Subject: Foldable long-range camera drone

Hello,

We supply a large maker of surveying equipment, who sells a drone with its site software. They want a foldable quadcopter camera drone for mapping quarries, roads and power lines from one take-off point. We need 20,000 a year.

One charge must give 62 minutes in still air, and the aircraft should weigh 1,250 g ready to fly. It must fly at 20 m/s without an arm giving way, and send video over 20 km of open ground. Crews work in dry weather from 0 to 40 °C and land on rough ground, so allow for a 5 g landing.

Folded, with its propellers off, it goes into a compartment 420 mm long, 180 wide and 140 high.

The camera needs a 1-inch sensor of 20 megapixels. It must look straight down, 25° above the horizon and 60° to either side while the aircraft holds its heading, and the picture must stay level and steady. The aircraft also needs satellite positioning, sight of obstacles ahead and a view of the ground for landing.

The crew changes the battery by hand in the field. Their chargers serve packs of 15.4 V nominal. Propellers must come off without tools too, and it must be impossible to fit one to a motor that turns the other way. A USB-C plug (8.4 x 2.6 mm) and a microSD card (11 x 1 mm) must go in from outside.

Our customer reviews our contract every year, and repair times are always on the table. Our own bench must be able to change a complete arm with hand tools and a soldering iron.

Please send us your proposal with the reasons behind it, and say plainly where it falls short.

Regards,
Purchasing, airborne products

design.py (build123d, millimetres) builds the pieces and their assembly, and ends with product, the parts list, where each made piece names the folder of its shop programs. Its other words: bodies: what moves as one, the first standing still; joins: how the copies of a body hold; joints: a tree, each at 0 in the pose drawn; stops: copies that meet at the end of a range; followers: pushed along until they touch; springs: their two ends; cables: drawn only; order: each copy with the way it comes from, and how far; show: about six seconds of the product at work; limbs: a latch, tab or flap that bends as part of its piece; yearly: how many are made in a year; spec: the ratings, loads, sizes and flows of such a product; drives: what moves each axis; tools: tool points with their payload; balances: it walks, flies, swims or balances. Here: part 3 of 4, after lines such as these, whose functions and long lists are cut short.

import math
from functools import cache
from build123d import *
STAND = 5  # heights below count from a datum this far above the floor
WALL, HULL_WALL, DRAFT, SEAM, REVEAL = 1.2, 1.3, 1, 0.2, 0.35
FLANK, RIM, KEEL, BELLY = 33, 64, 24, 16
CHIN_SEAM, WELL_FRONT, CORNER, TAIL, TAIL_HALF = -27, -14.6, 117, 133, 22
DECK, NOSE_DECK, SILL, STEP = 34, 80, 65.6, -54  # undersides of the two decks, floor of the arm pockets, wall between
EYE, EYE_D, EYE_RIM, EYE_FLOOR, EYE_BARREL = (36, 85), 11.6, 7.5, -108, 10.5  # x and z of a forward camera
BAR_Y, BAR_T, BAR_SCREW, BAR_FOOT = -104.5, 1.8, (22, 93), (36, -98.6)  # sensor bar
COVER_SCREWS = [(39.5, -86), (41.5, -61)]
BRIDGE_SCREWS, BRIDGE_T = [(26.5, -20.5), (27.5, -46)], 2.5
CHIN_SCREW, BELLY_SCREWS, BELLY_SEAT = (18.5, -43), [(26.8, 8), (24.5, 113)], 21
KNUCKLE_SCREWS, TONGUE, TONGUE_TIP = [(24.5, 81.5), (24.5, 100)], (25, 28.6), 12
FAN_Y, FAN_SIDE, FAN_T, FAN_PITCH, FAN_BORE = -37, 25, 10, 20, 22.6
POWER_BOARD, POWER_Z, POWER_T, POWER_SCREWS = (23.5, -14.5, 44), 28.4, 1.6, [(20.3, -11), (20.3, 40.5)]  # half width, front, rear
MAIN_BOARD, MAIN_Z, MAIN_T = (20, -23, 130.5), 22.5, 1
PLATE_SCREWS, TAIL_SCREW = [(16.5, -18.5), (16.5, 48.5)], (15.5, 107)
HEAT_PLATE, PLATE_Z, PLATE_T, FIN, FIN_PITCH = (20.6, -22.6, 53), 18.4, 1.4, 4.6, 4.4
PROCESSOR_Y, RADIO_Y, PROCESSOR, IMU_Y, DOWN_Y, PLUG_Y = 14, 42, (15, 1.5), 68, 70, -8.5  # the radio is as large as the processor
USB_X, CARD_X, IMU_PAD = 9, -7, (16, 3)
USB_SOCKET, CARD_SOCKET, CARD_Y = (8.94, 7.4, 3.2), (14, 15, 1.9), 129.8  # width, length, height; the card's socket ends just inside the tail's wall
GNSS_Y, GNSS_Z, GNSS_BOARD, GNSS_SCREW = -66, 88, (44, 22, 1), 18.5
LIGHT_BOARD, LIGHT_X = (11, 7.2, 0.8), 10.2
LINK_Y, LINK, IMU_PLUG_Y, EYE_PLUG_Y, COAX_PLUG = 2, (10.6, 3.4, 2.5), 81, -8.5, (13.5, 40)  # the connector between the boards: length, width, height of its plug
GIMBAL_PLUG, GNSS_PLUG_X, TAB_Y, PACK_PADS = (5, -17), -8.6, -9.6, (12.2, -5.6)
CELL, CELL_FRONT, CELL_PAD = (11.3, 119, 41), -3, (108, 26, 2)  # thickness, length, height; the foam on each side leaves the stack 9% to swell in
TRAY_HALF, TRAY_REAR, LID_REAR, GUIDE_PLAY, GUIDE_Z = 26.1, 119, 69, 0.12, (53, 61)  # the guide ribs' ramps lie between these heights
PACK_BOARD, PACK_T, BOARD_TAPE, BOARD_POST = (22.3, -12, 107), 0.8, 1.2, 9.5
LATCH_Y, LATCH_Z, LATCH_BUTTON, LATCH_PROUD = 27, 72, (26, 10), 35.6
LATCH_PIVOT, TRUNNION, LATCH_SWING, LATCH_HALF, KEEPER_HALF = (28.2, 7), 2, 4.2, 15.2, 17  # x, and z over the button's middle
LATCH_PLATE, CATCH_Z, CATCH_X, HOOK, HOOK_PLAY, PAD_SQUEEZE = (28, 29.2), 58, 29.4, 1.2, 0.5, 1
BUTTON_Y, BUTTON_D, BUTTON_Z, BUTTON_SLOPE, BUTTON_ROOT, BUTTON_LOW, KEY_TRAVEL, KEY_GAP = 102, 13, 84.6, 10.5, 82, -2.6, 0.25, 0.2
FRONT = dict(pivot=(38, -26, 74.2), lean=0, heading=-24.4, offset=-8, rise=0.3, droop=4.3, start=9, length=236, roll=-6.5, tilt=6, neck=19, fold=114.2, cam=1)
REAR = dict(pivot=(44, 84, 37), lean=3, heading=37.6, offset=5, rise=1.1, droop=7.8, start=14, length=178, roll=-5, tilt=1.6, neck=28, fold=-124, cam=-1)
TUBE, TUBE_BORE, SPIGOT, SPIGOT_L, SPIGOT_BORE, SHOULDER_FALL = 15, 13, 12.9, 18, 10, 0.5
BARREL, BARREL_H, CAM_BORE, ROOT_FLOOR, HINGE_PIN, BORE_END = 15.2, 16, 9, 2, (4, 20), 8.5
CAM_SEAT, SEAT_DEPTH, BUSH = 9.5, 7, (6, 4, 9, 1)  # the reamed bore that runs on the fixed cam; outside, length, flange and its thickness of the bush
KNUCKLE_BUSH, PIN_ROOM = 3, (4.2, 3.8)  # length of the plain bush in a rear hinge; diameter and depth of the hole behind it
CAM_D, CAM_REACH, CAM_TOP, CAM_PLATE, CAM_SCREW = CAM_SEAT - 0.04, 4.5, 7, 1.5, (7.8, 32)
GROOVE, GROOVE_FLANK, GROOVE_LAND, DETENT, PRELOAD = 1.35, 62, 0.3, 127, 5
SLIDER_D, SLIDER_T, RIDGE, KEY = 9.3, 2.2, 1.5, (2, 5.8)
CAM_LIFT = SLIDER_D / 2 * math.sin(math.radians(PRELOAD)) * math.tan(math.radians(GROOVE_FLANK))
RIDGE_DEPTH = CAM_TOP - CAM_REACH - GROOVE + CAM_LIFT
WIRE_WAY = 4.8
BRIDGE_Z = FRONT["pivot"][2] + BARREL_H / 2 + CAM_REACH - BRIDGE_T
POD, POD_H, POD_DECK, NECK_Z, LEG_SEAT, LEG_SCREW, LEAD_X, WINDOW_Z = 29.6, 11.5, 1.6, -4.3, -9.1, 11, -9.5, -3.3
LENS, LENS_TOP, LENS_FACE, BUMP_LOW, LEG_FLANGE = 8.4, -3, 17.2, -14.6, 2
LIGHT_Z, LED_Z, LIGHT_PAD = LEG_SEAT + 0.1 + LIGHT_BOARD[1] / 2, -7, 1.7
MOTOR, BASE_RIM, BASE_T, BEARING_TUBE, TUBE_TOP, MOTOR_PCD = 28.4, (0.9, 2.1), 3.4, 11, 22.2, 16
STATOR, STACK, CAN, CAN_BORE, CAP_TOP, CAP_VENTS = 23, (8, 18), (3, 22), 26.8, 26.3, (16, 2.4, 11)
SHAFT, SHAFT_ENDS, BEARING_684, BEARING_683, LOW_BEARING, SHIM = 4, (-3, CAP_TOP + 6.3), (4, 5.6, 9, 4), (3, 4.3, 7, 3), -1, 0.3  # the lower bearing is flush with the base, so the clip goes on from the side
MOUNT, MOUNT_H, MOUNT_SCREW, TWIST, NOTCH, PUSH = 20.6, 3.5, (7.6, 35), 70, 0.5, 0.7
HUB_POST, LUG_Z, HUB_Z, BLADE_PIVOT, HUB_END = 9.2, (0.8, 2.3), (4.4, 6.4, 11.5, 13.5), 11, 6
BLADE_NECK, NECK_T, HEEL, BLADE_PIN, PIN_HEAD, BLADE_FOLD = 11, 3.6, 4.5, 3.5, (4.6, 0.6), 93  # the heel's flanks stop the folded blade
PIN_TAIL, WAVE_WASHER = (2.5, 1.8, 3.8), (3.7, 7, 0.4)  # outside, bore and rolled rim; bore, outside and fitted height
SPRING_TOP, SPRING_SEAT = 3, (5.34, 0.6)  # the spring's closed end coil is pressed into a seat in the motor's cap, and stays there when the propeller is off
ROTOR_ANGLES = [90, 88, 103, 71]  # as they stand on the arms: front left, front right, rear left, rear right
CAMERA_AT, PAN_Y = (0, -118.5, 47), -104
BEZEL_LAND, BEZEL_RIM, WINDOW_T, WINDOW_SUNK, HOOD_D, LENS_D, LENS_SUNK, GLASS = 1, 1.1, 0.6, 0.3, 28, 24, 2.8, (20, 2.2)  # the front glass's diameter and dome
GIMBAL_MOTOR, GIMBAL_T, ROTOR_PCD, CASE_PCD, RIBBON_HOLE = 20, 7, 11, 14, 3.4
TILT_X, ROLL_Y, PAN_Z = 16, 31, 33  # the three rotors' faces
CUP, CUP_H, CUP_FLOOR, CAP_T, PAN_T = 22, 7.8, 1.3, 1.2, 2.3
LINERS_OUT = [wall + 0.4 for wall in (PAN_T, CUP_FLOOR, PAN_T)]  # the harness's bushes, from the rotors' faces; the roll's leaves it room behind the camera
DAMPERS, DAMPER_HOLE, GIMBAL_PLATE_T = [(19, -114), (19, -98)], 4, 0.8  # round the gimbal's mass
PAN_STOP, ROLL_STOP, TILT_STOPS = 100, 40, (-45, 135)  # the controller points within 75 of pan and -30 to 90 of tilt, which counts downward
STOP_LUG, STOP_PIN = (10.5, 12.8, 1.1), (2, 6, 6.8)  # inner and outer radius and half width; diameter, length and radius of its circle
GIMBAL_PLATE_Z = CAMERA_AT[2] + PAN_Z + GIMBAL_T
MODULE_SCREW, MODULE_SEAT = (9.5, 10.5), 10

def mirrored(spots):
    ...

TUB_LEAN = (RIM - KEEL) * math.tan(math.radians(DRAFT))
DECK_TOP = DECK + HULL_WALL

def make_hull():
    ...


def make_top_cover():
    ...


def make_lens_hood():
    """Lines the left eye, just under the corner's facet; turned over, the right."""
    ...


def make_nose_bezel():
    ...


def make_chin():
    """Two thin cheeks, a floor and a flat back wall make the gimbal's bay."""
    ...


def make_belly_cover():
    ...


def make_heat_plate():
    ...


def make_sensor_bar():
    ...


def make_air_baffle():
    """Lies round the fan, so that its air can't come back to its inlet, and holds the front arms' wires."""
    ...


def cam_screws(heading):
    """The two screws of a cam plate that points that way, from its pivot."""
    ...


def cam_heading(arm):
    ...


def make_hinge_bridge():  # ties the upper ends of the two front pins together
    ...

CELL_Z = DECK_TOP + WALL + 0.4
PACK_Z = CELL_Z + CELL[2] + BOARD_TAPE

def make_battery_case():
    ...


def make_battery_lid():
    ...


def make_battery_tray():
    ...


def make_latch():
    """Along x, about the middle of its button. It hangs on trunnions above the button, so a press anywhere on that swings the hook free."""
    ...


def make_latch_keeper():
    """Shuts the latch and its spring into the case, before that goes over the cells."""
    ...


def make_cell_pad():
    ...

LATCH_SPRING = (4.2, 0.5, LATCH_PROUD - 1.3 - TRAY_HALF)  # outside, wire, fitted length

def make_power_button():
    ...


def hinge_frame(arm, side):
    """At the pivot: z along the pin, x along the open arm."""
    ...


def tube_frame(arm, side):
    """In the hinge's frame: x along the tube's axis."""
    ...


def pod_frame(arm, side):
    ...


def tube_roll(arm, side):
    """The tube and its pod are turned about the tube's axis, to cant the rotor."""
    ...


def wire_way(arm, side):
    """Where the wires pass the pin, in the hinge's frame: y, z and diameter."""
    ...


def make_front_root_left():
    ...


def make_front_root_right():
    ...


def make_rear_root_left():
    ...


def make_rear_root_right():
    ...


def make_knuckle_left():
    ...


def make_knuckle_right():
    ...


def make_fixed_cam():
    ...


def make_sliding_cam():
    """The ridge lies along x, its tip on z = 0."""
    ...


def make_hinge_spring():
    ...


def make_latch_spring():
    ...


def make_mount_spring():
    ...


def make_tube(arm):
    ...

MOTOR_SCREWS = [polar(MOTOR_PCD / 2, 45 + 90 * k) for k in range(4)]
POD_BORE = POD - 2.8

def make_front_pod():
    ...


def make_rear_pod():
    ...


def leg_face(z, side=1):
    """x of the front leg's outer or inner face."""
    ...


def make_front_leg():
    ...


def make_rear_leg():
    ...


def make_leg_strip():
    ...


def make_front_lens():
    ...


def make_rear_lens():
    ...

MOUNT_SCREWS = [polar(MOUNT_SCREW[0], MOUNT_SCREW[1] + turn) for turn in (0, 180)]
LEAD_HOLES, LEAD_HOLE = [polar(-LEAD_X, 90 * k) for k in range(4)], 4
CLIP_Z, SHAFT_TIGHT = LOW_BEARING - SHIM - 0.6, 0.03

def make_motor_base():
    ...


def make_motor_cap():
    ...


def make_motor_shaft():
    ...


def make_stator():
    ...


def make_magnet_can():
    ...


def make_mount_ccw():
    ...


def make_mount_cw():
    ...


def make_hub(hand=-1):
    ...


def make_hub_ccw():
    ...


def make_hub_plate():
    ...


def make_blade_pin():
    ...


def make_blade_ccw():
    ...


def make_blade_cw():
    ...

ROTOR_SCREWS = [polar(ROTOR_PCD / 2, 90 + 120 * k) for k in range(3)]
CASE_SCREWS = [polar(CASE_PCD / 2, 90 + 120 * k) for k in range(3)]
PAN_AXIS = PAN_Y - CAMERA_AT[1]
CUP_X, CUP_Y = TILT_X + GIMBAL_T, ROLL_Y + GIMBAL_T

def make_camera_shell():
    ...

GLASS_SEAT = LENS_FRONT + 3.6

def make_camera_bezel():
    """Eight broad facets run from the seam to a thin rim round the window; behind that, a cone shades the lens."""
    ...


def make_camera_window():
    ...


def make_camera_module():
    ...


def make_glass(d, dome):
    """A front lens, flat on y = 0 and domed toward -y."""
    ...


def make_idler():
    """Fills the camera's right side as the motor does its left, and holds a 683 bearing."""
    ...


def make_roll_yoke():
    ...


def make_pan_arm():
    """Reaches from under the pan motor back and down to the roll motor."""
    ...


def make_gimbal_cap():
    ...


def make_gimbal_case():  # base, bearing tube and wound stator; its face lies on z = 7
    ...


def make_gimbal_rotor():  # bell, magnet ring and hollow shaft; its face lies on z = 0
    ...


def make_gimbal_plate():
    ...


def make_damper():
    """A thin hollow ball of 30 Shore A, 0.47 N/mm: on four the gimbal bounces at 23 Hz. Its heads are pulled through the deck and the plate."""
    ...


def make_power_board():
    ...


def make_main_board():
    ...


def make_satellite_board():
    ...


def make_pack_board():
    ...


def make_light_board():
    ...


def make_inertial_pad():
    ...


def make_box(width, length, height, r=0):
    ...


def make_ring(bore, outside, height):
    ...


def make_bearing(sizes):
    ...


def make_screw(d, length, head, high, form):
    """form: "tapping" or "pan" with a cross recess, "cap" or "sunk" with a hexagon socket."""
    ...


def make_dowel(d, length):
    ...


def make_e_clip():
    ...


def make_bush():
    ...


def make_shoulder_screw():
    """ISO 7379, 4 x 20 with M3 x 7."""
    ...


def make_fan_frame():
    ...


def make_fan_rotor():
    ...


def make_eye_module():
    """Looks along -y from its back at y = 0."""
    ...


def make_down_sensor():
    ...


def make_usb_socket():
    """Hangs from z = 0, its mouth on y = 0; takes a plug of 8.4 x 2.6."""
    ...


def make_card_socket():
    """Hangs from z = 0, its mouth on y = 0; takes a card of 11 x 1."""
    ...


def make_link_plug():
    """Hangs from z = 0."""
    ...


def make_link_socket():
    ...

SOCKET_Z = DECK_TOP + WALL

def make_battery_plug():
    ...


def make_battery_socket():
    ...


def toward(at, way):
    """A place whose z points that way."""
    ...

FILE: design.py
ARMS = [(FRONT, 1), (FRONT, -1), (REAR, 1), (REAR, -1)]
HANDS = [-1, 1, 1, -1]
HINGES = [hinge_frame(arm, side) for arm, side in ARMS]
TUBES = [hinge * tube_frame(arm, side) for hinge, (arm, side) in zip(HINGES, ARMS)]
CAMS = [hinge * Pos(0, 0, arm["cam"] * BARREL_H / 2) * Rot(90 + 90 * arm["cam"], 0, 0) for hinge, (arm, _) in zip(HINGES, ARMS)]  # z points into the root
FIXED_CAMS = [cam * Rot(0, 0, -arm["cam"] * side * (cam_heading(arm) - arm["heading"])) * Pos(0, 0, -CAM_REACH) for cam, (arm, side) in zip(CAMS, ARMS)]
PODS = [pod_frame(arm, side) for arm, side in ARMS]
HUBS = [pod * Rot(0, 0, angle) * Pos(0, 0, CAP_TOP) for pod, angle in zip(PODS, ROTOR_ANGLES)]
ROTORS = [hub * Rot(0, 0, (hand - 1) * MOUNT_SCREW[1]) * Pos(0, 0, -CAP_TOP) for hub, hand in zip(HUBS, HANDS)]
PIVOTS = [hub * Rot(0, 0, turn) * Pos(BLADE_PIVOT, 0, 0) for hub in HUBS for turn in (0, 180)]
BLADES = [pivot * Pos(0, 0, (HUB_Z[1] + HUB_Z[2]) / 2) for pivot in PIVOTS]

PACK = Pos(0, 0, HOOK_PLAY)  # pushed home, its hooks snap out with this much to spare; the pad then lifts it against them
LATCHES = [PACK * Location((0, LATCH_Y, LATCH_Z), turn) for turn in (0, 180)]
GIMBAL = Pos(*CAMERA_AT)
GIMBAL_MOTORS = [GIMBAL * Plane(at, x_dir=x, z_dir=z).location for at, x, z in (((0, PAN_AXIS, PAN_Z), (-1, 0, 0), (0, 0, 1)), ((0, ROLL_Y, 0), (-1, 0, 0), (0, 1, 0)),
                                                                                ((TILT_X, 0, 0), (0, 1, 0), (1, 0, 0)))]  # pan, roll, tilt
ANTENNA = Plane((leg_face(LEG_SEAT - 44, -1) + WALL + 0.3, 0, LEG_SEAT - 44), (0, 1, 0), (leg_face(1, -1) - leg_face(0, -1), 0, 1)).location
DOWN = Rot(180, 0, 0)
FAN_SCREWS = [(side * FAN_PITCH / 2, FAN_Y + side * FAN_PITCH / 2) for side in (1, -1)]

if __name__ == "__main__":
    tapping = {length: make_screw(2.2, length, 4.2, 1.8, "tapping") for length in (6.5, 9.5, 16)}
    pan = {length: make_screw(1.6, length, 3.2, 1.3, "pan") for length in (2.5, 3, 4, 5)}
    motor_screw, cam_screw, hub_screw = make_screw(2.5, 5, 4.5, 2.5, "cap"), make_screw(2, 4, 4.5, 1.24, "sunk"), make_screw(2, 6, 4.5, 1.24, "sunk")
    bar_screw, hood = make_screw(2, 4, 4, 1.6, "pan"), make_lens_hood()
    inner_684, outer_684 = make_bearing(BEARING_684)
    inner_683, outer_683 = make_bearing(BEARING_683)
    fixed_cam, sliding_cam, hinge_spring, hinge_pin, bush = make_fixed_cam(), make_sliding_cam(), make_hinge_spring(), make_dowel(*HINGE_PIN), make_bush()
    hinge_screw, knuckle_bush = make_shoulder_screw(), make_ring(HINGE_PIN[0] + 0.02, BUSH[0] + 0.02, KNUCKLE_BUSH)
    front_tube, rear_tube, front_pod, rear_pod, front_leg, rear_leg = make_tube(FRONT), make_tube(REAR), make_front_pod(), make_rear_pod(), make_front_leg(), make_rear_leg()
    strip, front_lens, rear_lens, light_board, antenna = make_leg_strip(), make_front_lens(), make_rear_lens(), make_light_board(), make_box(3, 0.6, 42)
    base, stator, can, cap, shaft, shim, clip = make_motor_base(), make_stator(), make_magnet_can(), make_motor_cap(), make_motor_shaft(), make_ring(4.05, 5.6, SHIM), make_e_clip()
    mount_ccw, mount_cw, mount_spring, hub, hub_plate, blade_pin = make_mount_ccw(), make_mount_cw(), make_mount_spring(), make_hub(), make_hub_plate(), make_blade_pin()
    keeper, cell_pad, thermal_pad = make_latch_keeper(), make_cell_pad(), make_box(PROCESSOR[0], PROCESSOR[0], MAIN_Z - PROCESSOR[1] - PLATE_Z - PLATE_T)
    hub_ccw, wave_washer = make_hub_ccw(), make_ring(*WAVE_WASHER)
    blade_ccw, blade_cw, cell, latch, latch_spring = make_blade_ccw(), make_blade_cw(), make_box(CELL[0] - 0.02, *CELL[1:], 2), make_latch(), make_latch_spring()
    gimbal_case, gimbal_rotor, gimbal_cap, damper, eye, eye_glass = make_gimbal_case(), make_gimbal_rotor(), make_gimbal_cap(), make_damper(), make_eye_module(), make_glass(4.5, 0.6)
    wire_grommet, lead_grommet, liner = make_ring(4, WIRE_WAY, 9), make_ring(3.2, LEAD_HOLE + 0.1, 4.2), make_ring(2.4, 3.03, 11.4)
    spigot_grommet = make_ring(9.2, SPIGOT_BORE + 0.1, 19)
    bearings = [pod * Pos(0, 0, z) for pod in PODS for z in (LOW_BEARING, TUBE_TOP - BEARING_684[3])]
    assembly = Compound(children=[
        Location() * make_hull(),  # Hull-1
        Location() * make_top_cover(),  # Top cover-1
        Location() * make_nose_bezel(),  # Nose bezel-1
        Location() * make_chin(),  # Chin-1
        Location() * make_belly_cover(),  # Belly cover-1
        Location() * make_heat_plate(),  # Heat plate-1
        Location() * make_sensor_bar(),  # Sensor bar-1
        Pos(0, 0, BRIDGE_Z) * make_hinge_bridge(),  # Hinge bridge-1
        *[Pos(u, v, NOSE_DECK) * DOWN * tapping[6.5] for u, v in mirrored(COVER_SCREWS)],  # Cover screw
        *[Pos(u, v, KEEL) * DOWN * tapping[6.5] for u, v in mirrored([CHIN_SCREW])],  # Chin screw
        *[Pos(u, v, BELLY_SEAT) * DOWN * tapping[6.5] for u, v in mirrored(BELLY_SCREWS)],  # Belly screw
        *[Pos(u, v, BRIDGE_Z + BRIDGE_T) * tapping[9.5] for u, v in mirrored(BRIDGE_SCREWS)],  # Bridge screw
        *[Pos(u, v, TONGUE[0]) * DOWN * tapping[9.5] for u, v in mirrored(KNUCKLE_SCREWS)],  # Knuckle screw
        *[Pos(u, v, PLATE_Z) * DOWN * tapping[9.5] for u, v in mirrored(PLATE_SCREWS)],  # Plate screw
        *[Pos(u, v, POWER_Z) * DOWN * tapping[6.5] for u, v in mirrored(POWER_SCREWS)],  # Board screw
        *[Pos(u, v, MAIN_Z) * DOWN * tapping[6.5] for u, v in mirrored([TAIL_SCREW])],  # Board screw
        *[Pos(u, v, GNSS_Z + GNSS_BOARD[2]) * tapping[6.5] for u, v in mirrored([(GNSS_SCREW, GNSS_Y)])],  # Board screw
        *[Pos(u, v, DECK_TOP + FAN_T) * tapping[16] for u, v in FAN_SCREWS],  # Fan screw
        *[toward((u, BAR_Y + 2 + BAR_T, v), (0, 1, 0)) * tapping[9.5] for u, v in mirrored([BAR_SCREW])],  # Nose screw
        *[Pos(u, v, NOSE_DECK) * DOWN * bar_screw for u, v in mirrored([BAR_FOOT])],  # Bar screw
        *[Pos(u, BAR_Y + 2, v) * eye for u, v in mirrored([EYE])],  # Forward camera
        *[Pos(u, BAR_Y + 3 - EYE_BARREL, v) * eye_glass for u, v in mirrored([EYE])],  # Forward lens
        *[Location((u, 0, v), (0, 180 * (u < 0), 0)) * hood for u, v in mirrored([EYE])],  # Lens hood
        Pos(0, 0, POWER_Z + POWER_T) * Rot(0, 180, 0) * make_power_board(),  # Power board-1
        Pos(0, 0, MAIN_Z + MAIN_T) * Rot(0, 180, 0) * make_main_board(),  # Main board-1
        Pos(0, GNSS_Y, GNSS_Z + GNSS_BOARD[2]) * Rot(0, 180, 0) * make_satellite_board(),  # Satellite board-1
        Pos(0, GNSS_Y, GNSS_Z + GNSS_BOARD[2]) * make_box(18, 18, 4, 2),  # Patch antenna-1
        Pos(0, PROCESSOR_Y, MAIN_Z - PROCESSOR[1]) * make_box(PROCESSOR[0], *PROCESSOR),  # Processor-1
        Pos(0, RADIO_Y, MAIN_Z - PROCESSOR[1]) * make_box(PROCESSOR[0], *PROCESSOR, 0.5),  # Radio module-1
        *[Pos(0, y, PLATE_Z + PLATE_T) * thermal_pad for y in (PROCESSOR_Y, RADIO_Y)],  # Thermal pad
        Pos(0, LINK_Y, POWER_Z) * make_link_plug(),  # Link plug-1
        Pos(0, LINK_Y, MAIN_Z + MAIN_T) * make_link_socket(),  # Link socket-1
        Pos(0, IMU_Y, MAIN_Z + MAIN_T) * make_inertial_pad(),  # Inertial pad-1
        Pos(0, IMU_Y, MAIN_Z + MAIN_T + IMU_PAD[1]) * make_box(15, 15, 5, 1),  # Inertial module-1
        Pos(0, DOWN_Y, MAIN_Z) * make_down_sensor(),  # Downward sensor-1
        Pos(USB_X, TAIL - TUB_LEAN, MAIN_Z) * make_usb_socket(),  # USB socket-1
        Pos(CARD_X, CARD_Y, MAIN_Z) * make_card_socket(),  # Card socket-1
        Pos(0, PLUG_Y, POWER_Z + POWER_T) * make_battery_plug(),  # Battery plug-1
        Pos(0, FAN_Y, DECK_TOP) * make_fan_frame(),  # Fan frame-1
        Pos(0, FAN_Y, DECK_TOP) * make_fan_rotor(),  # Fan rotor-1
        Pos(0, 0, DECK_TOP) * make_air_baffle(),  # Air baffle-1
        PACK * make_battery_case(),  # Battery case-1
        PACK * make_battery_lid(),  # Battery lid-1
        PACK * make_battery_tray(),  # Battery tray-1
        *[PACK * Pos((k - 1.5) * CELL[0], CELL_FRONT + CELL[1] / 2, CELL_Z) * cell for k in range(4)],  # Cell
        PACK * Pos(0, CELL_FRONT + CELL[1] / 2, CELL_Z - 0.4) * make_box(42, 110, 0.4),  # Cell tape-1
        *[PACK * Location((side * 2 * CELL[0], CELL_FRONT + CELL[1] / 2, CELL_Z + 1 + CELL_PAD[1] / 2), (0, side * 90, 0)) * cell_pad for side in (1, -1)],  # Cell pad
        PACK * Pos(0, CELL_FRONT + 56, PACK_Z - BOARD_TAPE) * make_box(30, 104, BOARD_TAPE),  # Board tape-1
        PACK * Pos(0, 0, PACK_Z) * make_pack_board(),  # Pack board-1
        PACK * Pos(0, BUTTON_Y, PACK_Z + PACK_T) * make_box(5.1, 5.1, 1.5 - 0.5 - KEY_TRAVEL, 0.5),  # Power switch-1
        PACK * Pos(0, BUTTON_Y, PACK_Z + PACK_T + 1) * make_box(2, 2, 0.5, 0.9),  # Switch key-1
        PACK * Pos(0, PLUG_Y, SOCKET_Z) * make_battery_socket(),  # Battery socket-1
        PACK * Pos(0, BUTTON_Y, BUTTON_Z) * make_power_button(),  # Power button-1
        *[at * latch for at in LATCHES],  # Latch
        *[at * toward((TRAY_HALF, 0, 0), (1, 0, 0)) * latch_spring for at in LATCHES],  # Latch spring
        *[at * keeper for at in LATCHES],  # Latch keeper
        Pos(0, LATCH_Y, DECK_TOP + PAD_SQUEEZE - IMU_PAD[1]) * make_inertial_pad(),  # Battery pad-1
        Location() * make_knuckle_left(),  # Left knuckle-1
        Location() * make_knuckle_right(),  # Right knuckle-1
        HINGES[0] * make_front_root_left(),  # Front left root-1
        HINGES[1] * make_front_root_right(),  # Front right root-1
        HINGES[2] * make_rear_root_left(),  # Rear left root-1
        HINGES[3] * make_rear_root_right(),  # Rear right root-1
        *[at * fixed_cam for at in FIXED_CAMS],  # Fixed cam
        *[at * Pos(u, v, -CAM_PLATE) * DOWN * cam_screw for at in FIXED_CAMS for u, v in cam_screws(0)],  # Cam screw
        *[at * Pos(0, 0, HINGE_PIN[1]) * hinge_screw for at in CAMS[:2]],  # Hinge screw
        *[at * hinge_pin for at in CAMS[2:]],  # Hinge pin
        *[at * Pos(0, 0, RIDGE_DEPTH) * sliding_cam for at in CAMS],  # Sliding cam
        *[at * Pos(0, 0, RIDGE_DEPTH + RIDGE + SLIDER_T) * hinge_spring for at in CAMS],  # Hinge spring
        *[at * Pos(0, 0, BARREL_H) * DOWN * bush for at in CAMS[:2]],  # Hinge bush
        *[at * Pos(0, 0, BARREL_H) * knuckle_bush for at in CAMS[2:]],  # Knuckle bush
        *[at * toward((-3, wire_way(arm, side)[0], 0), (1, 0, 0)) * wire_grommet for at, (arm, side) in zip(HINGES, ARMS)],  # Wire grommet
        *[at * toward((arm["start"] + SPIGOT_L + 0.8, 0, 0), (-1, 0, 0)) * spigot_grommet for at, (arm, _) in zip(TUBES, ARMS)],  # Spigot grommet
        *[at * Pos(LEAD_X, 0, -0.4) * lead_grommet for at in PODS],  # Lead grommet
        GIMBAL * toward((CUP / 2 + 0.4, CUP_Y + 3.6, 0), (-1, 0, 0)) * lead_grommet,  # Lead grommet-5
        *[at * Pos(0, 0, -out) * liner for at, out in zip(GIMBAL_MOTORS, LINERS_OUT)],  # Ribbon bush
        *[at * tube_roll(*arm) * front_tube for at, arm in zip(TUBES[:2], ARMS)],  # Front tube
        *[at * tube_roll(*arm) * rear_tube for at, arm in zip(TUBES[2:], ARMS[2:])],  # Rear tube
        *[at * front_pod for at in PODS[:2]],  # Front pod
        *[at * rear_pod for at in PODS[2:]],  # Rear pod
        *[at * front_leg for at in PODS[:2]],  # Front leg
        *[at * rear_leg for at in PODS[2:]],  # Rear leg
        *[at * strip for at in PODS[:2]],  # Leg strip
        *[at * front_lens for at in PODS[:2]],  # Front lens
        *[at * rear_lens for at in PODS[2:]],  # Rear lens
        *[at * Plane((LIGHT_X, 0, LIGHT_Z), (0, 1, 0), (1, 0, 0)).location * light_board for at in PODS],  # Light board
        *[at * ANTENNA * antenna for at in PODS[:2]],  # Antenna
        *[at * Pos(0, v, LEG_SEAT - LEG_FLANGE) * DOWN * tapping[6.5] for at in PODS for v in (LEG_SCREW, -LEG_SCREW)],  # Leg screw
        *[at * base for at in PODS],  # Motor base
        *[at * Pos(u, v, -POD_DECK) * DOWN * motor_screw for at in PODS for u, v in MOTOR_SCREWS],  # Motor screw
        *[at * stator for at in PODS],  # Stator
        *[at * outer_684 for at in bearings],  # Motor bearing outer
        *[at * inner_684 for at in bearings],  # Motor bearing inner
        *[at * can for at in ROTORS],  # Magnet can
        *[at * cap for at in ROTORS],  # Motor cap
        *[at * shaft for at in ROTORS],  # Motor shaft
        *[at * Pos(0, 0, z) * shim for at in ROTORS for z in (LOW_BEARING - SHIM, TUBE_TOP)],  # Shim
        *[at * Pos(0, 0, CLIP_Z) * clip for at in ROTORS],  # Shaft clip
        *[at * mount_cw for at, hand in zip(HUBS, HANDS) if hand < 0],  # Clockwise mount
        *[at * mount_ccw for at, hand in zip(HUBS, HANDS) if hand > 0],  # Anticlockwise mount
        *[at * Pos(u, v, CAP_TOP + MOUNT_H - 1.4) * pan[5] for at in ROTORS for u, v in MOUNT_SCREWS],  # Mount screw
        *[at * Pos(0, 0, -SPRING_SEAT[1]) * mount_spring for at in HUBS],  # Mount spring
        *[at * hub for at, hand in zip(HUBS, HANDS) if hand < 0],  # Hub
        *[at * hub_ccw for at, hand in zip(HUBS, HANDS) if hand > 0],  # Anticlockwise hub
        *[at * hub_plate for at in HUBS],  # Hub plate
        *[at * Pos(0, 0, HUB_Z[3]) * hub_screw for at in HUBS],  # Hub screw
        *[at * blade_pin for at in PIVOTS],  # Blade pin
        *[at * Pos(0, 0, HUB_Z[2] - WAVE_WASHER[2]) * wave_washer for at in PIVOTS],  # Wave washer
        *[at * blade_cw for k, at in enumerate(BLADES) if HANDS[k // 2] < 0],  # Clockwise blade
        *[at * blade_ccw for k, at in enumerate(BLADES) if HANDS[k // 2] > 0],  # Anticlockwise blade
        Pos(0, 0, GIMBAL_PLATE_Z) * make_gimbal_plate(),  # Gimbal plate-1
        *[Pos(u, v, NOSE_DECK) * damper for u, v in mirrored(DAMPERS)],  # Damper
        GIMBAL * make_pan_arm(),  # Pan arm-1
        GIMBAL * make_roll_yoke(),  # Roll yoke-1
        *[at * gimbal_case for at in GIMBAL_MOTORS],  # Gimbal stator
        *[at * gimbal_rotor for at in GIMBAL_MOTORS],  # Gimbal rotor
        *[GIMBAL_MOTORS[0] * Pos(u, v, GIMBAL_T + GIMBAL_PLATE_T) * pan[2.5] for u, v in CASE_SCREWS],  # Pan stator screw
        *[GIMBAL_MOTORS[0] * Pos(u, v, -PAN_T) * DOWN * pan[4] for u, v in ROTOR_SCREWS],  # Pan rotor screw
        *[at * Pos(u, v, GIMBAL_T + CUP_FLOOR) * pan[3] for at in GIMBAL_MOTORS[1:] for u, v in CASE_SCREWS],  # Stator screw
        *[at * Pos(u, v, -CUP_FLOOR) * DOWN * pan[3] for at in GIMBAL_MOTORS[1:] for u, v in ROTOR_SCREWS],  # Rotor screw
        *[at * Pos(0, 0, GIMBAL_T + CUP_H) * gimbal_cap for at in (*GIMBAL_MOTORS[1:], GIMBAL * toward((-TILT_X, 0, 0), (-1, 0, 0)))],  # Gimbal cap
        GIMBAL * make_camera_shell(),  # Camera shell-1
        GIMBAL * make_camera_bezel(),  # Camera bezel-1
        GIMBAL * make_camera_module(),  # Camera module-1
        GIMBAL * Pos(0, GLASS_SEAT, 0) * make_glass(*GLASS),  # Camera lens-1
        GIMBAL * make_camera_window(),  # Camera window-1
        *[GIMBAL * toward((side * MODULE_SCREW[0], MODULE_SEAT - 1.4, side * MODULE_SCREW[1]), (0, -1, 0)) * pan[3] for side in (1, -1)],  # Module screw
        GIMBAL * make_idler(),  # Idler-1
        GIMBAL * toward((0.3 - CUP_X, 0, 0), (1, 0, 0)) * outer_683,  # Idler bearing outer-1
        GIMBAL * toward((0.3 - CUP_X, 0, 0), (1, 0, 0)) * inner_683,  # Idler bearing inner-1
        GIMBAL * toward((-CUP_X - 4.5, 0, 0), (1, 0, 0)) * make_dowel(BEARING_683[0], 8),  # Idler pin-1
        GIMBAL * toward((-CUP_X - 3.5, STOP_PIN[2], 0), (1, 0, 0)) * make_dowel(*STOP_PIN[:2]),  # Stop pin-1
    ])
    assembly.location = Pos(0, 0, STAND)

GREY, DARK, METAL_GREY, BLACK = "#646663 plastic", "#474946 plastic", "#585a57 paint", "black plastic"


def made(name, material, finish):
    return {name: {"folder": name.lower().replace(" ", "_"), "material": material, "finish": finish}}


def all_made(material, finish, *names):
    return {name: entry for n in names for name, entry in made(n, material, finish).items()}


def unit(name, material, finish, grams, **more):
    return {"bought": name, "material": material, "finish": finish, "grams": grams, **more}


def tapped(spots, d, pitch, z0, z1):
    return [{"male": False, "d": d, "pitch": pitch, "from": [u, v, z0], "to": [u, v, z1]} for u, v in spots]


MOTOR_KIT = "frameless outrunner motor 2310, 12 slots, 14 poles, 500 KV, 45 W rated, 8 A peak"
# Direct drive: 0.6 A at stall give 10 mN m, and the 0.3 A that it bears for good (0.75 W) give 5
GIMBAL_UNIT = "hollow-shaft brushless gimbal motor 20 x 7 with bearings and magnetic angle sensor, 5 V, 8.3 ohm, 17 mN m/A"
SWITCH_UNIT = "tact switch 5 x 5 x 1.5, 3.5 N, 12 V 50 mA"  # a press shows the charge; a second, held for 2 s, switches
FAN_UNIT = "axial fan 25 x 25 x 10, 5 V, 4 m3/h"

# The M screws carry a locking patch, and pins and cams are greased; their names don't say so
PIECES = {
    **all_made("PA6-GF30", GREY, "Hull"),
    **all_made("PC-ABS", GREY, "Top cover", "Nose bezel", "Chin", "Belly cover"),
    **all_made("PC-ABS V0", GREY, "Battery case", "Battery lid", "Battery tray", "Power button", "Latch keeper"),
    **all_made("PBT V0", GREY, "Latch"),
    **all_made("PA6-GF30", DARK, "Front pod", "Rear pod", "Clockwise blade", "Anticlockwise blade", "Idler"),
    **all_made("PA6-GF30", "#303230 plastic", "Clockwise mount", "Anticlockwise mount", "Hub", "Anticlockwise hub", "Hub plate"),
    **all_made("PC-ABS", DARK, "Front leg", "Rear leg", "Gimbal cap"),
    **all_made("PC", "#c8cac6 plastic", "Leg strip", "Front lens", "Rear lens"),
    **all_made("aluminium A380", METAL_GREY, "Left knuckle", "Right knuckle", "Heat plate"),
    **all_made("aluminium A380", "#444643 paint", "Front left root", "Front right root", "Rear left root", "Rear right root", "Pan arm", "Roll yoke", "Camera shell", "Camera bezel"),
    **all_made("aluminium A380", "aluminium", "Sensor bar"),
    **all_made("aluminium 5052-H32", "aluminium", "Hinge bridge", "Gimbal plate"),
    **all_made("aluminium 6061-T6", "aluminium", "Motor cap"),
    **all_made("aluminium 6061-T6", "dark grey anodised", "Motor base"),
    **all_made("stainless steel 420", "stainless steel", "Motor shaft", "Fixed cam", "Sliding cam"),
    "Blade pin": {"folder": "blade_pin", "material": "stainless steel 304", "finish": "stainless steel", "set": True},
    **all_made("spring steel", "steel", "Hinge spring", "Latch spring", "Mount spring"),
    **all_made("PC-ABS", BLACK, "Lens hood"),
    **all_made("silicone", "black rubber", "Damper"),
    **all_made("foam", "black foam", "Inertial pad", "Air baffle", "Cell pad"),
    "Battery pad": {"folder": "inertial_pad", "material": "foam", "finish": "black foam"},
    **all_made("FR4", BLACK, "Power board", "Main board", "Satellite board", "Pack board", "Light board"),
    **{name: {"bought": "TAPPING 2.2x6.5", "finish": "blackened steel"} for name in ("Cover screw", "Chin screw", "Belly screw", "Board screw", "Leg screw")},
    **{name: {"bought": "TAPPING 2.2x9.5", "finish": "blackened steel"} for name in ("Bridge screw", "Knuckle screw", "Plate screw", "Nose screw")},
    **{name: {"bought": "ISO7045 M1.6x3"} for name in ("Stator screw", "Rotor screw", "Module screw")},
    "Fan screw": {"bought": "TAPPING 2.2x16"},
    "Bar screw": {"bought": "ISO7045 M2x4"},
    "Cam screw": {"bought": "ISO10642 M2x4"},
    "Motor screw": {"bought": "ISO4762 M2.5x5"},
    "Mount screw": {"bought": "ISO7045 M1.6x5"},
    "Pan stator screw": {"bought": "ISO7045 M1.6x2.5"},
    "Pan rotor screw": {"bought": "ISO7045 M1.6x4"},
    "Hub screw": unit("countersunk thread-forming screw for plastics 2 x 6, socket drive", "stainless steel", "stainless steel", 0.2,
                      threads=[{"male": True, "d": 2, "pitch": -0.8, "from": [0, 0, -1.24], "to": [0, 0, -6]}]),
    "Hinge pin": {"bought": "ISO2338 4x20"},
    # Ties the bush to the fixed cam, so that the spring's force stays in metal and off the hull
    "Hinge screw": unit("shoulder screw ISO 7379, 4 x 20, M3", "alloy steel", "blackened steel", 3.1,
                        threads=[{"male": True, "d": 3, "pitch": 0.5, "from": [0, 0, -HINGE_PIN[1]], "to": [0, 0, -HINGE_PIN[1] - 7]}]),
    "Idler pin": {"bought": "ISO2338 3x8"},
    "Stop pin": {"bought": "ISO2338 2x6"},
    "Shaft clip": {"bought": "DIN6799 3.2"},
    "Wave washer": unit("wave spring washer 3.7 x 7 x 0.12, free height 0.8, 6 N at 0.4", "stainless spring steel", "stainless steel", 0.03),
    "Shim": unit("shim ring 4 x 5.6 x 0.3", "steel", "steel", 0.03),
    "Hinge bush": unit("flanged sintered bush 4 x 6 x 4, flange 9 x 1", "sintered bronze", "bronze", 0.7),
    "Knuckle bush": unit("sintered bush 4 x 6 x 3", "sintered bronze", "bronze", 0.3),
    "Wire grommet": unit("silicone sleeve grommet 4 x 4.8 x 9", "silicone", "black rubber", 0.06),
    "Spigot grommet": unit("silicone sleeve grommet 9.2 x 10.1 x 19", "silicone", "black rubber", 0.3),
    "Lead grommet": unit("silicone sleeve grommet 3.2 x 4.1 x 4.2", "silicone", "black rubber", 0.03),
    "Ribbon bush": unit("nylon tube 2.4 x 3, cut to 11.4", "nylon", BLACK, 0.04),
    "Motor bearing outer": {"bought": "BEARING 684"},
    "Motor bearing inner": {"bought": "BEARING 684"},
    "Idler bearing outer": {"bought": "BEARING 683"},
    "Idler bearing inner": {"bought": "BEARING 683"},
    # The glass ply and the sealed ends keep the carbon off the aluminium roots
    "Front tube": unit("roll-wrapped carbon tube 15 x 13, twill, glass inner ply, cut to 208, ends notched and sealed", "carbon fibre and epoxy", "#30322f plastic", 14.2),
    "Rear tube": unit("roll-wrapped carbon tube 15 x 13, twill, glass inner ply, cut to 136, ends notched and sealed", "carbon fibre and epoxy", "#30322f plastic", 9.3),
    "Stator": unit(MOTOR_KIT, "copper on silicon steel", "copper", 21),
    "Magnet can": unit(MOTOR_KIT, "steel with NdFeB magnets", METAL_GREY, 18),
    "Gimbal stator": unit(GIMBAL_UNIT, "aluminium, copper on silicon steel", "#444643 paint", 4, threads=tapped(CASE_SCREWS, 1.6, 0.35, GIMBAL_T, GIMBAL_T - 1.8)),
    "Gimbal rotor": unit(GIMBAL_UNIT, "aluminium, steel, NdFeB", "#444643 paint", 4, threads=tapped(ROTOR_SCREWS, 1.6, 0.35, 0, 1.8)),
    "Fan frame": unit(FAN_UNIT, "pbt, glass-filled", BLACK, 4.6),
    "Fan rotor": unit(FAN_UNIT, "pbt, glass-filled, on a steel ring magnet", BLACK, 3.2),
    "Camera module": unit("camera module, 1-inch 20 MP sensor with 77 degree lens and gyro, 5 V 1.5 W", "aluminium, glass", BLACK, 15),
    "Camera lens": unit("coated front lens 20", "glass", "#27304a plastic", 1.5),
    "Camera window": unit("coated cover glass 30 x 31.6 x 0.6, cut to shape", "glass", "clear", 1.3),
    "Forward camera": unit("global-shutter camera module 8 x 8, 3.3 V 0.2 W", "plastic, glass", BLACK, 0.9),
    "Forward lens": unit("coated front lens 4.5", "glass", "#1c2030 plastic", 0.05),
    "Downward sensor": unit("downward vision and infrared range module, 3.3 V 0.4 W", "plastic, glass", BLACK, 2.5),
    "Inertial module": unit("inertial measurement module 15 x 15, 3.3 V 0.05 W", "aluminium", "aluminium", 3),
    "Patch antenna": unit("ceramic GNSS patch antenna 18 x 18 x 4", "ceramic", "#c9a98c plastic", 5.5),
    "Antenna": unit("dual-band 2.4 and 5.8 GHz dipole antenna 42 x 3, adhesive backed", "FR4", BLACK, 0.4),
    "Processor": unit("video and vision processor, system in package with its memory and power converters, BGA 15 x 15, 5 V 2.5 W", "silicon, epoxy", BLACK, 1),
    "Radio module": unit("shielded 2.4 and 5.8 GHz video link module with amplifiers, filters and clock, two antennas, 26 dBm, LGA 15 x 15, 3.3 V 2 W", "silicon, nickel silver", "steel", 1),
    "Link plug": unit("board-to-board connector 2 x 8, pitch 1.27, stack 4.9, 1 A a way, plug", "copper alloy in nylon", BLACK, 0.3),
    "Link socket": unit("board-to-board connector 2 x 8, pitch 1.27, stack 4.9, 1 A a way, socket", "copper alloy in nylon", BLACK, 0.3),
    "Thermal pad": unit("thermal gap pad 15 x 15 x 1.5, 6 W/mK", "silicone", "blue rubber", 0.8),
    "Cell": unit("lithium pouch cell 3.85 V, 8.8 Ah, 11.3 x 41 x 119", "lithium polymer in black foil", BLACK, 116.5),
    "Cell tape": unit("double-sided foam tape 42 x 110 x 0.4", "foam", "black foam", 0.6),
    "Board tape": unit("double-sided foam tape 30 x 104 x 1.6, soft", "foam", "black foam", 0.7),  # squeezed to 1.2: it takes up the cells' tolerance under the case's posts
    "Power switch": unit(SWITCH_UNIT, "plastic, steel", "steel", 0.1),
    "Switch key": unit(SWITCH_UNIT, "brass", "brass", 0.01),
    "Battery plug": unit("blade battery connector, 6 ways, 40 A, plug", "copper alloy in nylon", BLACK, 2.5),
    "Battery socket": unit("blade battery connector, 6 ways, 40 A, socket", "copper alloy in nylon", BLACK, 3.5),
    "USB socket": unit("USB-C socket for a board's edge, 8.94 x 7.4 x 3.2", "stainless steel, copper alloy in nylon", "steel", 0.6),
    "Card socket": unit("microSD socket 14 x 15 x 1.9, push to lock and release", "stainless steel, copper alloy in nylon", "steel", 0.6),
}

HERE = Location()
CORNERS = ["front left", "front right", "rear left", "rear right"]
UP, UNDER, AHEAD, BEHIND, LEFT, RIGHT = [0, 0, 1], [0, 0, -1], [0, -1, 0], [0, 1, 0], [1, 0, 0], [-1, 0, 0]


def at(frame, x=0, y=0, z=0):
    return list((Pos(0, 0, STAND) * frame * Pos(x, y, z)).position)


def way(frame, x=0, y=0, z=0):
    return list((frame * Pos(x, y, z)).position - frame.position)


def copies(name, *numbers):
    return [f"{name}-{n}" for n in numbers]


def share(name, k, each):
    """The k-th arm's copies of a piece that each arm has several of."""
    return copies(name, *range(k * each + 1, (k + 1) * each + 1))


def named(k):
    """The copies on arm k whose names differ from arm to arm."""
    end, turn = ("Front", "Rear")[k // 2], "Clockwise" if HANDS[k] < 0 else "Anticlockwise"
    return dict(root=f"{CORNERS[k].capitalize()} root-1", mount=f"{turn} mount-{k // 2 + 1}", blades=share(f"{turn} blade", k // 2, 2),
                hub=f"{'Hub' if HANDS[k] < 0 else 'Anticlockwise hub'}-{k // 2 + 1}", **{piece: f"{end} {piece}-{k % 2 + 1}" for piece in ("tube", "pod", "leg", "lens")})


def put(what, side=None, travel=20, **more):
    return {"put": [what] if isinstance(what, str) else what, **({"from": side, "travel": travel} if side else {}), **more}


def group(name, *steps):
    return {"group": name, "steps": list(steps)}


def stow(k, heading):
    """Both blades of rotor k folded together, pointing that many degrees from the arm's own heading, rearward if the arm is open."""
    return {f"{CORNERS[k]} rotor": (ARMS[k][1] * heading - 90 - ROTOR_ANGLES[k] + 180) % 360 - 180, f"{CORNERS[k]} blade 1": 88, f"{CORNERS[k]} blade 2": -88}


def folded(k):
    return {f"{CORNERS[k]} fold": abs(ARMS[k][0]["fold"])}


bodies, joins, joints, stops, followers, springs, drives, arm_steps, propeller_steps = {"frame": ["Hull-1"]}, [], [], [], [], [], [], [], []

for k, (corner, (arm, side), pod) in enumerate(zip(CORNERS, ARMS, PODS)):
    n, own, front = k + 1, named(k), k < 2
    up, down, out, cam_side = way(pod, z=1), way(pod, z=-1), way(TUBES[k], x=1), way(CAMS[k], z=-1)
    outer, inner, shims = share("Motor bearing outer", k, 2), share("Motor bearing inner", k, 2), share("Shim", k, 2)
    mounted_on = "Hull-1" if front else ("Left knuckle-1", "Right knuckle-1")[k % 2]
    bodies[f"{corner} arm"] = [own["root"], own["tube"], own["pod"], own["leg"], own["lens"], f"Light board-{n}", f"Motor base-{n}", f"Stator-{n}", f"Hinge spring-{n}", *outer,
                               f"Wire grommet-{n}", f"Spigot grommet-{n}", f"Lead grommet-{n}", *share("Leg screw", k, 2), *share("Motor screw", k, 4), *[f"Leg strip-{n}", f"Antenna-{n}"] * front]
    bodies[f"{corner} cam"] = [f"Sliding cam-{n}"]
    bodies[f"{corner} rotor"] = [f"Magnet can-{n}", f"Motor cap-{n}", f"Motor shaft-{n}", f"Shaft clip-{n}", *inner, *shims, own["mount"], *share("Mount screw", k, 2),
                                 f"Mount spring-{n}", own["hub"], f"Hub plate-{n}", f"Hub screw-{n}", *share("Blade pin", k, 2), *share("Wave washer", k, 2)]
    joins += [[own["tube"], own["root"], "glue"], [own["pod"], own["tube"], "glue"], [own["lens"], own["pod"], "glue"], [f"Stator-{n}", f"Motor base-{n}", "glue"],
              [f"Magnet can-{n}", f"Motor cap-{n}", "glue"], [f"Motor shaft-{n}", f"Motor cap-{n}", "press"], [f"Mount spring-{n}", f"Motor cap-{n}", "press"],
              *[[ring, f"Motor base-{n}", "press"] for ring in outer],
              *[[ring, f"Motor shaft-{n}", "press"] for ring in inner],  # a line-to-line push fit
              [f"Wire grommet-{n}", own["root"], "press"], [f"Spigot grommet-{n}", own["root"], "press"], [f"Lead grommet-{n}", f"Motor base-{n}", "press"],
              [own["hub"], own["mount"], "snap"],  # a bayonet whose lugs click into notches; the coil spring gives, not a wall
              *[[pin, own["hub"], "stake"] for pin in share("Blade pin", k, 2)]]
    joins += [[f"Leg strip-{n}", own["leg"], "glue"], [f"Antenna-{n}", own["leg"], "glue"]] * front + [[f"{'Hinge' if front else 'Knuckle'} bush-{k % 2 + 1}", mounted_on, "press"]]
    first = {**stow(k, 180), **stow(k + 2, 20), **folded(k + 2)} if front else stow(k, 150)
    joints += [{"name": f"{corner} fold", "type": "hinge", "on": "frame", "moves": f"{corner} arm", "at": at(HINGES[k]), "axis": way(HINGES[k], z=math.copysign(1, side * arm["fold"])),
                "range": [0, abs(arm["fold"])], "after": first, "holds_by": [f"Sliding cam-{n}", f"Fixed cam-{n}"], "lifted": True},
               {"name": f"{corner} detent", "type": "slide", "on": f"{corner} arm", "moves": f"{corner} cam", "at": at(CAMS[k], z=RIDGE_DEPTH), "axis": way(CAMS[k], z=1),
                "range": [-CAM_LIFT, GROOVE - CAM_LIFT + 0.1]},
               {"name": f"{corner} rotor", "type": "hinge", "on": f"{corner} arm", "moves": f"{corner} rotor", "at": at(pod, z=sum(STACK) / 2), "axis": up}]
    followers.append({"joint": f"{corner} detent", "between": [f"Sliding cam-{n}", f"Fixed cam-{n}"], "toward": -1})
    springs.append({"copy": f"Hinge spring-{n}", "from": [f"{corner} arm", at(CAMS[k], z=BARREL_H - ROOT_FLOOR)], "to": [f"{corner} cam", at(CAMS[k], z=RIDGE_DEPTH + RIDGE + SLIDER_T)]})
    springs.append({"copy": f"Mount spring-{n}", "from": [f"{corner} rotor", at(HUBS[k], z=-SPRING_SEAT[1])], "to": [f"{corner} rotor", at(HUBS[k], z=SPRING_TOP)]})
    stops += [{"joint": f"{corner} fold", "at": end, "between": [own["tube" if front and end else "root"], mounted_on]} for end in (0, abs(arm["fold"]))]
    drives.append({"joint": f"{corner} rotor", "by": [f"Stator-{n}", f"Magnet can-{n}"], "rated": 0.08, "peak": 0.15, "speed": 6000 * 6})
    for j, blade in enumerate(own["blades"]):
        name = f"{corner} blade {j + 1}"
        bodies[name] = [blade]
        joints.append({"name": name, "type": "hinge", "on": f"{corner} rotor", "moves": name, "at": at(BLADES[2 * k + j]), "axis": up, "range": [-BLADE_FOLD, BLADE_FOLD],
                       "holds_by": [share("Wave washer", k, 2)[j], blade]})  # the washer's light friction; in flight it is flung straight
        stops += [{"joint": name, "at": end, "between": [blade, own["hub"]]} for end in (-BLADE_FOLD, BLADE_FOLD)]
    leg_steps = [group(f"{corner} leg", put(own["leg"]), put(f"Antenna-{n}", up, 50), put(f"Leg strip-{n}", way(pod, x=leg_face(1) - leg_face(0), z=1), 55)), put(f"@{corner} leg", down)] if front else [put(own["leg"], down)]
    arm_steps.append(group(
        f"{corner} arm", put(own["root"]), put(f"Wire grommet-{n}", way(HINGES[k], x=-1), 15), put(f"Spigot grommet-{n}", out),
        put(own["tube"], out, 25), put(own["pod"], out, 25), put(own["lens"], way(pod, x=1), 10),
        group(f"{corner} motor", put(f"Motor base-{n}"), put(f"Lead grommet-{n}", down, 5), put([outer[1], inner[1]], up, 10), put(f"Stator-{n}", up), put(shims[1], up, 5),
              group(f"{corner} bell", put(f"Motor cap-{n}"), put(f"Motor shaft-{n}", down, 10), put(f"Magnet can-{n}", down, 30), put(own["mount"], up, 10),
                    put(share("Mount screw", k, 2), up, 10), put(f"Mount spring-{n}", up, 10)),
              put(f"@{corner} bell", up, 30),  # a tube anvil backs the upper bearing's inner ring through the empty lower seat
              put([outer[0], inner[0]], down, 10),  # one flat punch on both rings; the nest backs the base's rim and the shaft's top
              put(shims[0], down, 5), put(f"Shaft clip-{n}", way(ROTORS[k], x=-1), 12)),
        put(f"@{corner} motor", up), put(share("Motor screw", k, 4), down), put(f"Light board-{n}", down), *leg_steps, put(share("Leg screw", k, 2), down),
        put(f"Hinge spring-{n}", cam_side), put(f"Sliding cam-{n}", cam_side)))
    propeller_steps += [group(f"{corner} propeller", put(own["hub"]), put(own["blades"], up, 10), put(share("Wave washer", k, 2), up, 10),
                              put(f"Hub plate-{n}", up, 10), put(f"Hub screw-{n}", up, 10), put(share("Blade pin", k, 2), up, 12)),
                        put(f"@{corner} propeller", path=[way(pod, z=-PUSH), way(pod, z=15)], lead=-HANDS[k] * PUSH * 360 / TWIST, at=at(pod))]  # first pushed, then turned


def hinge_steps(k):
    side = way(CAMS[k], z=-1)
    cam = [put(f"Fixed cam-{k + 1}", side, 12), put(share("Cam screw", k, 2), side, 8)]
    return [*cam, put(f"Hinge screw-{k + 1}", UNDER, 30)] if k < 2 else [put(f"Hinge pin-{k - 1}", side, 30), *cam]


CELLS = copies("Cell", 1, 2, 3, 4)
bodies |= {
    "battery": ["Battery case-1", "Battery lid-1", "Battery tray-1", *CELLS, "Cell tape-1", "Board tape-1", "Pack board-1", "Power switch-1", "Battery socket-1", "Power button-1",
                *copies("Latch spring", 1, 2), *copies("Latch keeper", 1, 2), *copies("Cell pad", 1, 2)],
    "switch key": ["Switch key-1"],
    "left latch": ["Latch-1"],
    "right latch": ["Latch-2"],
    "pan arm": ["Gimbal rotor-1", "Pan arm-1", *copies("Pan rotor screw", 1, 2, 3), "Gimbal stator-2", *copies("Stator screw", 1, 2, 3), "Gimbal cap-1", "Ribbon bush-1", "Lead grommet-5"],
    "roll yoke": ["Gimbal rotor-2", "Ribbon bush-2", "Roll yoke-1", *copies("Rotor screw", 1, 2, 3), "Gimbal stator-3", *copies("Stator screw", 4, 5, 6), *copies("Gimbal cap", 2, 3), "Idler pin-1", "Stop pin-1", "Idler bearing inner-1"],
    "camera": ["Gimbal rotor-3", "Ribbon bush-3", "Camera shell-1", *copies("Rotor screw", 4, 5, 6), "Camera bezel-1", "Camera module-1", "Camera lens-1", "Camera window-1", *copies("Module screw", 1, 2), "Idler-1", "Idler bearing outer-1"],
}
joins += [
    *[[f"{a}-{n}", b.format(n), "glue"] for n in (1, 2) for a, b in (("Forward camera", "Sensor bar-1"), ("Forward lens", "Forward camera-{}"), ("Lens hood", "Nose bezel-1"))],
    ["Patch antenna-1", "Satellite board-1", "solder"], ["Processor-1", "Main board-1", "solder"], ["Downward sensor-1", "Main board-1", "solder"], ["Battery plug-1", "Power board-1", "solder"],
    ["Radio module-1", "Main board-1", "solder"], ["Link socket-1", "Main board-1", "solder"], ["Link plug-1", "Power board-1", "solder"],
    ["USB socket-1", "Main board-1", "solder"], ["Card socket-1", "Main board-1", "solder"],
    ["Thermal pad-1", "Processor-1", "glue"], ["Thermal pad-2", "Radio module-1", "glue"],  # it is tacky, and squeezed by a fifth
    ["Inertial pad-1", "Main board-1", "glue"], ["Inertial module-1", "Inertial pad-1", "glue"], ["Air baffle-1", "Hull-1", "glue"],
    ["Battery lid-1", "Battery case-1", "glue"],  # it carries no load
    ["Battery tray-1", "Battery case-1", "weld"], ["Battery socket-1", "Battery tray-1", "glue"],  # ultrasonic; a worn pack is changed whole
    ["Power button-1", "Battery case-1", "weld"],  # the case's stud is melted over its arm
    ["Cell tape-1", "Battery tray-1", "glue"], *[[cell, "Cell tape-1", "glue"] for cell in CELLS], ["Board tape-1", "Cell-2", "glue"], ["Pack board-1", "Board tape-1", "glue"],
    ["Power switch-1", "Pack board-1", "solder"], ["Cell pad-1", "Cell-4", "glue"], ["Cell pad-2", "Cell-1", "glue"], ["Battery pad-1", "Hull-1", "glue"],
    *[[keeper, "Battery case-1", "weld"] for keeper in copies("Latch keeper", 1, 2)],
    ["Gimbal cap-1", "Pan arm-1", "glue"], ["Gimbal cap-2", "Roll yoke-1", "glue"], ["Gimbal cap-3", "Roll yoke-1", "glue"], ["Idler pin-1", "Roll yoke-1", "press"],
    ["Stop pin-1", "Roll yoke-1", "press"],
    ["Camera bezel-1", "Camera shell-1", "glue"], ["Camera window-1", "Camera bezel-1", "glue"],
    ["Camera lens-1", "Camera module-1", "glue"], ["Idler-1", "Camera shell-1", "glue"], ["Idler bearing outer-1", "Idler-1", "press"],
    *[[f"Ribbon bush-{n}", f"Gimbal rotor-{n}", "press"] for n in (1, 2, 3)], ["Lead grommet-5", "Pan arm-1", "press"],
    *[[damper, plate, "snap"] for damper in copies("Damper", 1, 2, 3, 4) for plate in ("Gimbal plate-1", "Hull-1")],  # soft heads pulled through the holes
]
for n, (name, parent, child, limits, speed, meeting) in enumerate((("pan", "frame", "pan arm", [-PAN_STOP, PAN_STOP], 100, ["Pan arm-1", "Gimbal plate-1"]),
                                                                   ("roll", "pan arm", "roll yoke", [-ROLL_STOP, ROLL_STOP], 100, ["Roll yoke-1", "Pan arm-1"]),
                                                                   ("tilt", "roll yoke", "camera", list(TILT_STOPS), 120, ["Idler-1", "Stop pin-1"]))):
    joints.append({"name": name, "type": "hinge", "on": parent, "moves": child, "at": at(GIMBAL_MOTORS[n]), "axis": way(GIMBAL_MOTORS[n], z=1), "range": limits})
    stops += [{"joint": name, "at": end, "between": meeting} for end in limits]
    drives.append({"joint": name, "by": [f"Gimbal stator-{n + 1}", f"Gimbal rotor-{n + 1}"], "rated": 0.005, "peak": 0.01, "speed": speed})
joints.append({"name": "battery", "type": "slide", "on": "frame", "moves": "battery", "at": at(HERE, 0, LATCH_Y, RIM), "axis": UP, "range": [-HOOK_PLAY, 70], "comes_out": True,
               "after": {"left latch": LATCH_SWING, "right latch": LATCH_SWING}, "holds_by": ["Latch-1", "Hull-1"]})
stops.append({"joint": "battery", "at": -HOOK_PLAY, "between": ["Battery tray-1", "Hull-1"]})
for n, (name, latch) in enumerate(zip(("left latch", "right latch"), LATCHES), 1):
    joints.append({"name": name, "type": "hinge", "on": "battery", "moves": name, "at": at(latch, LATCH_PIVOT[0], 0, LATCH_PIVOT[1]), "axis": way(latch, y=1), "range": [0, LATCH_SWING]})
    stops += [{"joint": name, "at": 0, "between": [f"Latch-{n}", "Battery case-1"]}, {"joint": name, "at": LATCH_SWING, "between": [f"Latch-{n}", f"Latch keeper-{n}"]}]
    springs.append({"copy": f"Latch spring-{n}", "from": ["battery", at(latch, LATCH_PROUD - 1.3 - LATCH_SPRING[2])], "to": [name, at(latch, LATCH_PROUD - 1.3)]})
joints.append({"name": "switch", "type": "slide", "on": "battery", "moves": "switch key", "at": at(PACK, 0, BUTTON_Y, PACK_Z + PACK_T + 1), "axis": UNDER, "range": [0, KEY_TRAVEL]})
followers.append({"joint": "switch", "between": ["Switch key-1", "power button"], "toward": -1})
limbs = [{"name": "power button", "of": "Power button-1", "box": [[-7, BUTTON_ROOT - BUTTON_Y + 3, -6], [7, 7, 4]], "at": at(PACK, 0, BUTTON_ROOT + 3, BUTTON_Z - 2), "axis": RIGHT,
          "range": [0, 1.45]}]  # through the gap and the key's whole travel

order = [
    put("Hull-1"), put(copies("Hinge bush", 1, 2), UP, 30), put(["Fan frame-1", "Fan rotor-1"], UP, 60), put(copies("Fan screw", 1, 2), UP, 60), put("Air baffle-1", AHEAD, 40),
    arm_steps[0], put("@front left arm", UP, 30), arm_steps[1], put("@front right arm", UP, 30),
    put("Hinge bridge-1", UP), put(copies("Bridge screw", 1, 2, 3, 4), UP), *hinge_steps(0), *hinge_steps(1),
    *[step for k, name in ((2, "Left"), (3, "Right")) for step in (
        group(f"{name} knuckle", put(f"{name} knuckle-1"), put(f"Knuckle bush-{k - 1}", way(CAMS[k], z=-1), 30), arm_steps[k], put(f"@{CORNERS[k]} arm", way(HINGES[k], x=1), 30), *hinge_steps(k)), put(f"@{name} knuckle", [ARMS[k][1], 0, 0], 30))],
    put(copies("Knuckle screw", 1, 2, 3, 4), UNDER),
    group("power stage", put("Power board-1"), put("Battery plug-1", UP, 5), put("Link plug-1", UNDER, 5)), put("@power stage", UNDER, 30), put(copies("Board screw", 1, 2, 3, 4), UNDER),
    group("computer", put("Main board-1"), put(["Processor-1", "Radio module-1", "Downward sensor-1", "USB socket-1", "Card socket-1"], UNDER, 5), put(["Link socket-1", "Inertial pad-1"], UP, 5),
          put("Inertial module-1", UP, 5), put(copies("Thermal pad", 1, 2), UNDER, 5)),
    put("@computer", UNDER), put(copies("Board screw", 5, 6), UNDER),
    group("gimbal", put("Pan arm-1"), put(["Gimbal rotor-1", "Gimbal stator-1"], UP, 10), put(copies("Pan rotor screw", 1, 2, 3), UNDER, 10),
          group("hanger", put("Gimbal plate-1"), put(copies("Damper", 1, 2, 3, 4), UNDER, 5)), put("@hanger", UP, 12), put(copies("Pan stator screw", 1, 2, 3), UP, 5), put("Ribbon bush-1", UP, 15),
          group("yoke", put("Roll yoke-1"), put(["Gimbal rotor-2", "Gimbal stator-2"], BEHIND, 10), put(copies("Rotor screw", 1, 2, 3), AHEAD, 10),
                group("camera", put("Camera shell-1"), put(["Gimbal rotor-3", "Gimbal stator-3"], LEFT, 10), put(copies("Rotor screw", 4, 5, 6), RIGHT, 40),
                      put("Camera module-1", AHEAD, 35), put(copies("Module screw", 1, 2), AHEAD, 35), put("Camera lens-1", AHEAD, 10), put("Camera bezel-1", AHEAD, 10),
                      put("Camera window-1", AHEAD, 5), put("Idler-1", RIGHT, 10), put(["Idler bearing outer-1", "Idler bearing inner-1"], RIGHT, 10)),
                put("@camera", AHEAD, 40), put(copies("Stator screw", 4, 5, 6), LEFT, 12), put("Ribbon bush-3", LEFT, 20), put(["Idler pin-1", "Stop pin-1"], RIGHT, 15),
                put("Gimbal cap-2", LEFT, 5), put("Gimbal cap-3", RIGHT, 5)),
          put("@yoke", AHEAD, 60), put(copies("Stator screw", 1, 2, 3), BEHIND, 12), put("Ribbon bush-2", BEHIND, 20), put("Lead grommet-5", LEFT, 6), put("Gimbal cap-1", BEHIND, 5)),
    put("@gimbal", path=[[0, 0, 2.6], [0, -70, 0]]),
    group("nose", put("Nose bezel-1"), put(copies("Lens hood", 1, 2), AHEAD, 15),
          group("eyes", put("Sensor bar-1"), put(copies("Forward camera", 1, 2), AHEAD, 5), put(copies("Forward lens", 1, 2), AHEAD, 5)), put("@eyes", BEHIND, 25), put(copies("Nose screw", 1, 2), BEHIND)),
    put("@nose", AHEAD, 40), put(copies("Bar screw", 1, 2), UNDER),
    group("satellite receiver", put("Satellite board-1"), put("Patch antenna-1", UP, 5)), put("@satellite receiver", UP), put(copies("Board screw", 7, 8), UP),
    put("Heat plate-1", UNDER), put(copies("Plate screw", 1, 2, 3, 4), UNDER),  # once the cables are plugged in over it
    put("Top cover-1", UP, 30), put(copies("Cover screw", 1, 2, 3, 4), UNDER), put("Chin-1", UNDER, 70), put(copies("Chin screw", 1, 2), UNDER),
    put("Belly cover-1", UNDER), put(copies("Belly screw", 1, 2, 3, 4), UNDER),
    group("battery", put("Battery tray-1"), put(["Cell tape-1", "Battery socket-1"], UP, 45), *[put(cell, UP, 45) for cell in CELLS], put(copies("Cell pad", 1, 2), UP, 45),
          put("Board tape-1", UP, 5), put("Pack board-1", UP, 5), put(["Power switch-1", "Switch key-1"], UP, 5),
          group("case", put("Battery case-1"), put("Power button-1", UNDER, 25),
                *[put(f"{piece}-{n}", path=[[-12 * side, 0, 0], [0, 0, -25]]) for n, side in ((1, 1), (2, -1)) for piece in ("Latch", "Latch spring", "Latch keeper")], put("Battery lid-1", UP, 10)),
          put("@case", UP, 35)),
    put("Battery pad-1", UP, 40),
    put("@battery", UP, 75), *propeller_steps,
]


def spun(turns):
    return {f"{corner} rotor": hand * 360 * turns for corner, hand in zip(CORNERS, HANDS)}


def packed(turns, headings):
    return {name: angle + spun(turns).get(name, 0) for k, heading in enumerate(headings) for name, angle in stow(k, heading).items()}


show = [
    {"move": {**spun(4), "tilt": 80}, "seconds": 1.2, "steady": True},
    {"move": {**spun(8), "tilt": 10, "pan": 60, "roll": 20}, "seconds": 1.2, "steady": True},
    {"move": {**spun(12), "tilt": -20, "pan": -50, "roll": -20}, "seconds": 1.2, "steady": True},
    {"move": {**packed(12, (180, 180, 150, 150)), "tilt": 0, "pan": 0, "roll": 0}, "seconds": 0.7},
    {"move": {**folded(2), **folded(3)}, "seconds": 0.9},
    {"move": packed(12, (180, 180, 20, 20)), "seconds": 0.4},
    {"move": {**folded(0), **folded(1)}, "seconds": 0.9},
]


def run(body, frame, *points):
    """Points of a cable on one body: x, y, z and the way it runs there."""
    return [[body, at(frame, *p[:3]), way(frame, *Vector(p[3:]).normalized())] for p in points]


def cable(d, colour, *runs):
    return {"d": d, "finish": f"{colour} rubber", "through": [p for points in runs for p in points]}


def ribbon(*runs):  # a flat cable, as its supply half and its signal half
    return [cable(0.3, "black", *[[[body, [x + u, y + u, z], heading] for body, (x, y, z), heading in points] for points in runs]) for u in (-0.3, 0.3)]


def strand(d, u, v, plug, *runs):
    """From its way in the plug into a round bundle, that far from its middle; the bundle is laid without twist."""
    points, across = run("frame", HERE, (GIMBAL_PLUG[0] + plug[0], GIMBAL_PLUG[1] + plug[1], MAIN_Z - 1.3, 0, -1, 0)), Vector(1, 0, 0)
    for body, where, heading in (p for points in runs for p in points):
        before, along = Vector(points[-1][2]), Vector(heading)
        across -= (before + along) * (across.dot(along) / (1 + before.dot(along)))
        points.append([body, list(Vector(where) + across * u + along.cross(across) * v), heading])
    return cable(d, "black", points)


def sided(side, *points):
    return [(side * x, y, z, side * u, v, w) for x, y, z, u, v, w in points]


def down_the_arm(k, across, high):
    """From the pod's window through the tube and past the hinge pin."""
    (arm, side), body = ARMS[k], f"{CORNERS[k]} arm"
    y, z, _ = wire_way(arm, side)
    return [*run(body, PODS[k], (-POD_BORE / 2 - 0.5, side * across, WINDOW_Z + 0.5 + high, -1, 0, 0)),
            *run(body, TUBES[k], (arm["length"] - 45, side * across, high, -1, 0, 0), (35, side * across, high, -1, 0, 0)),
            *run(body, HINGES[k], *[(x, y + side * across, z + 0.4 + high, -1, 0, 0) for x in (8, -3)])]
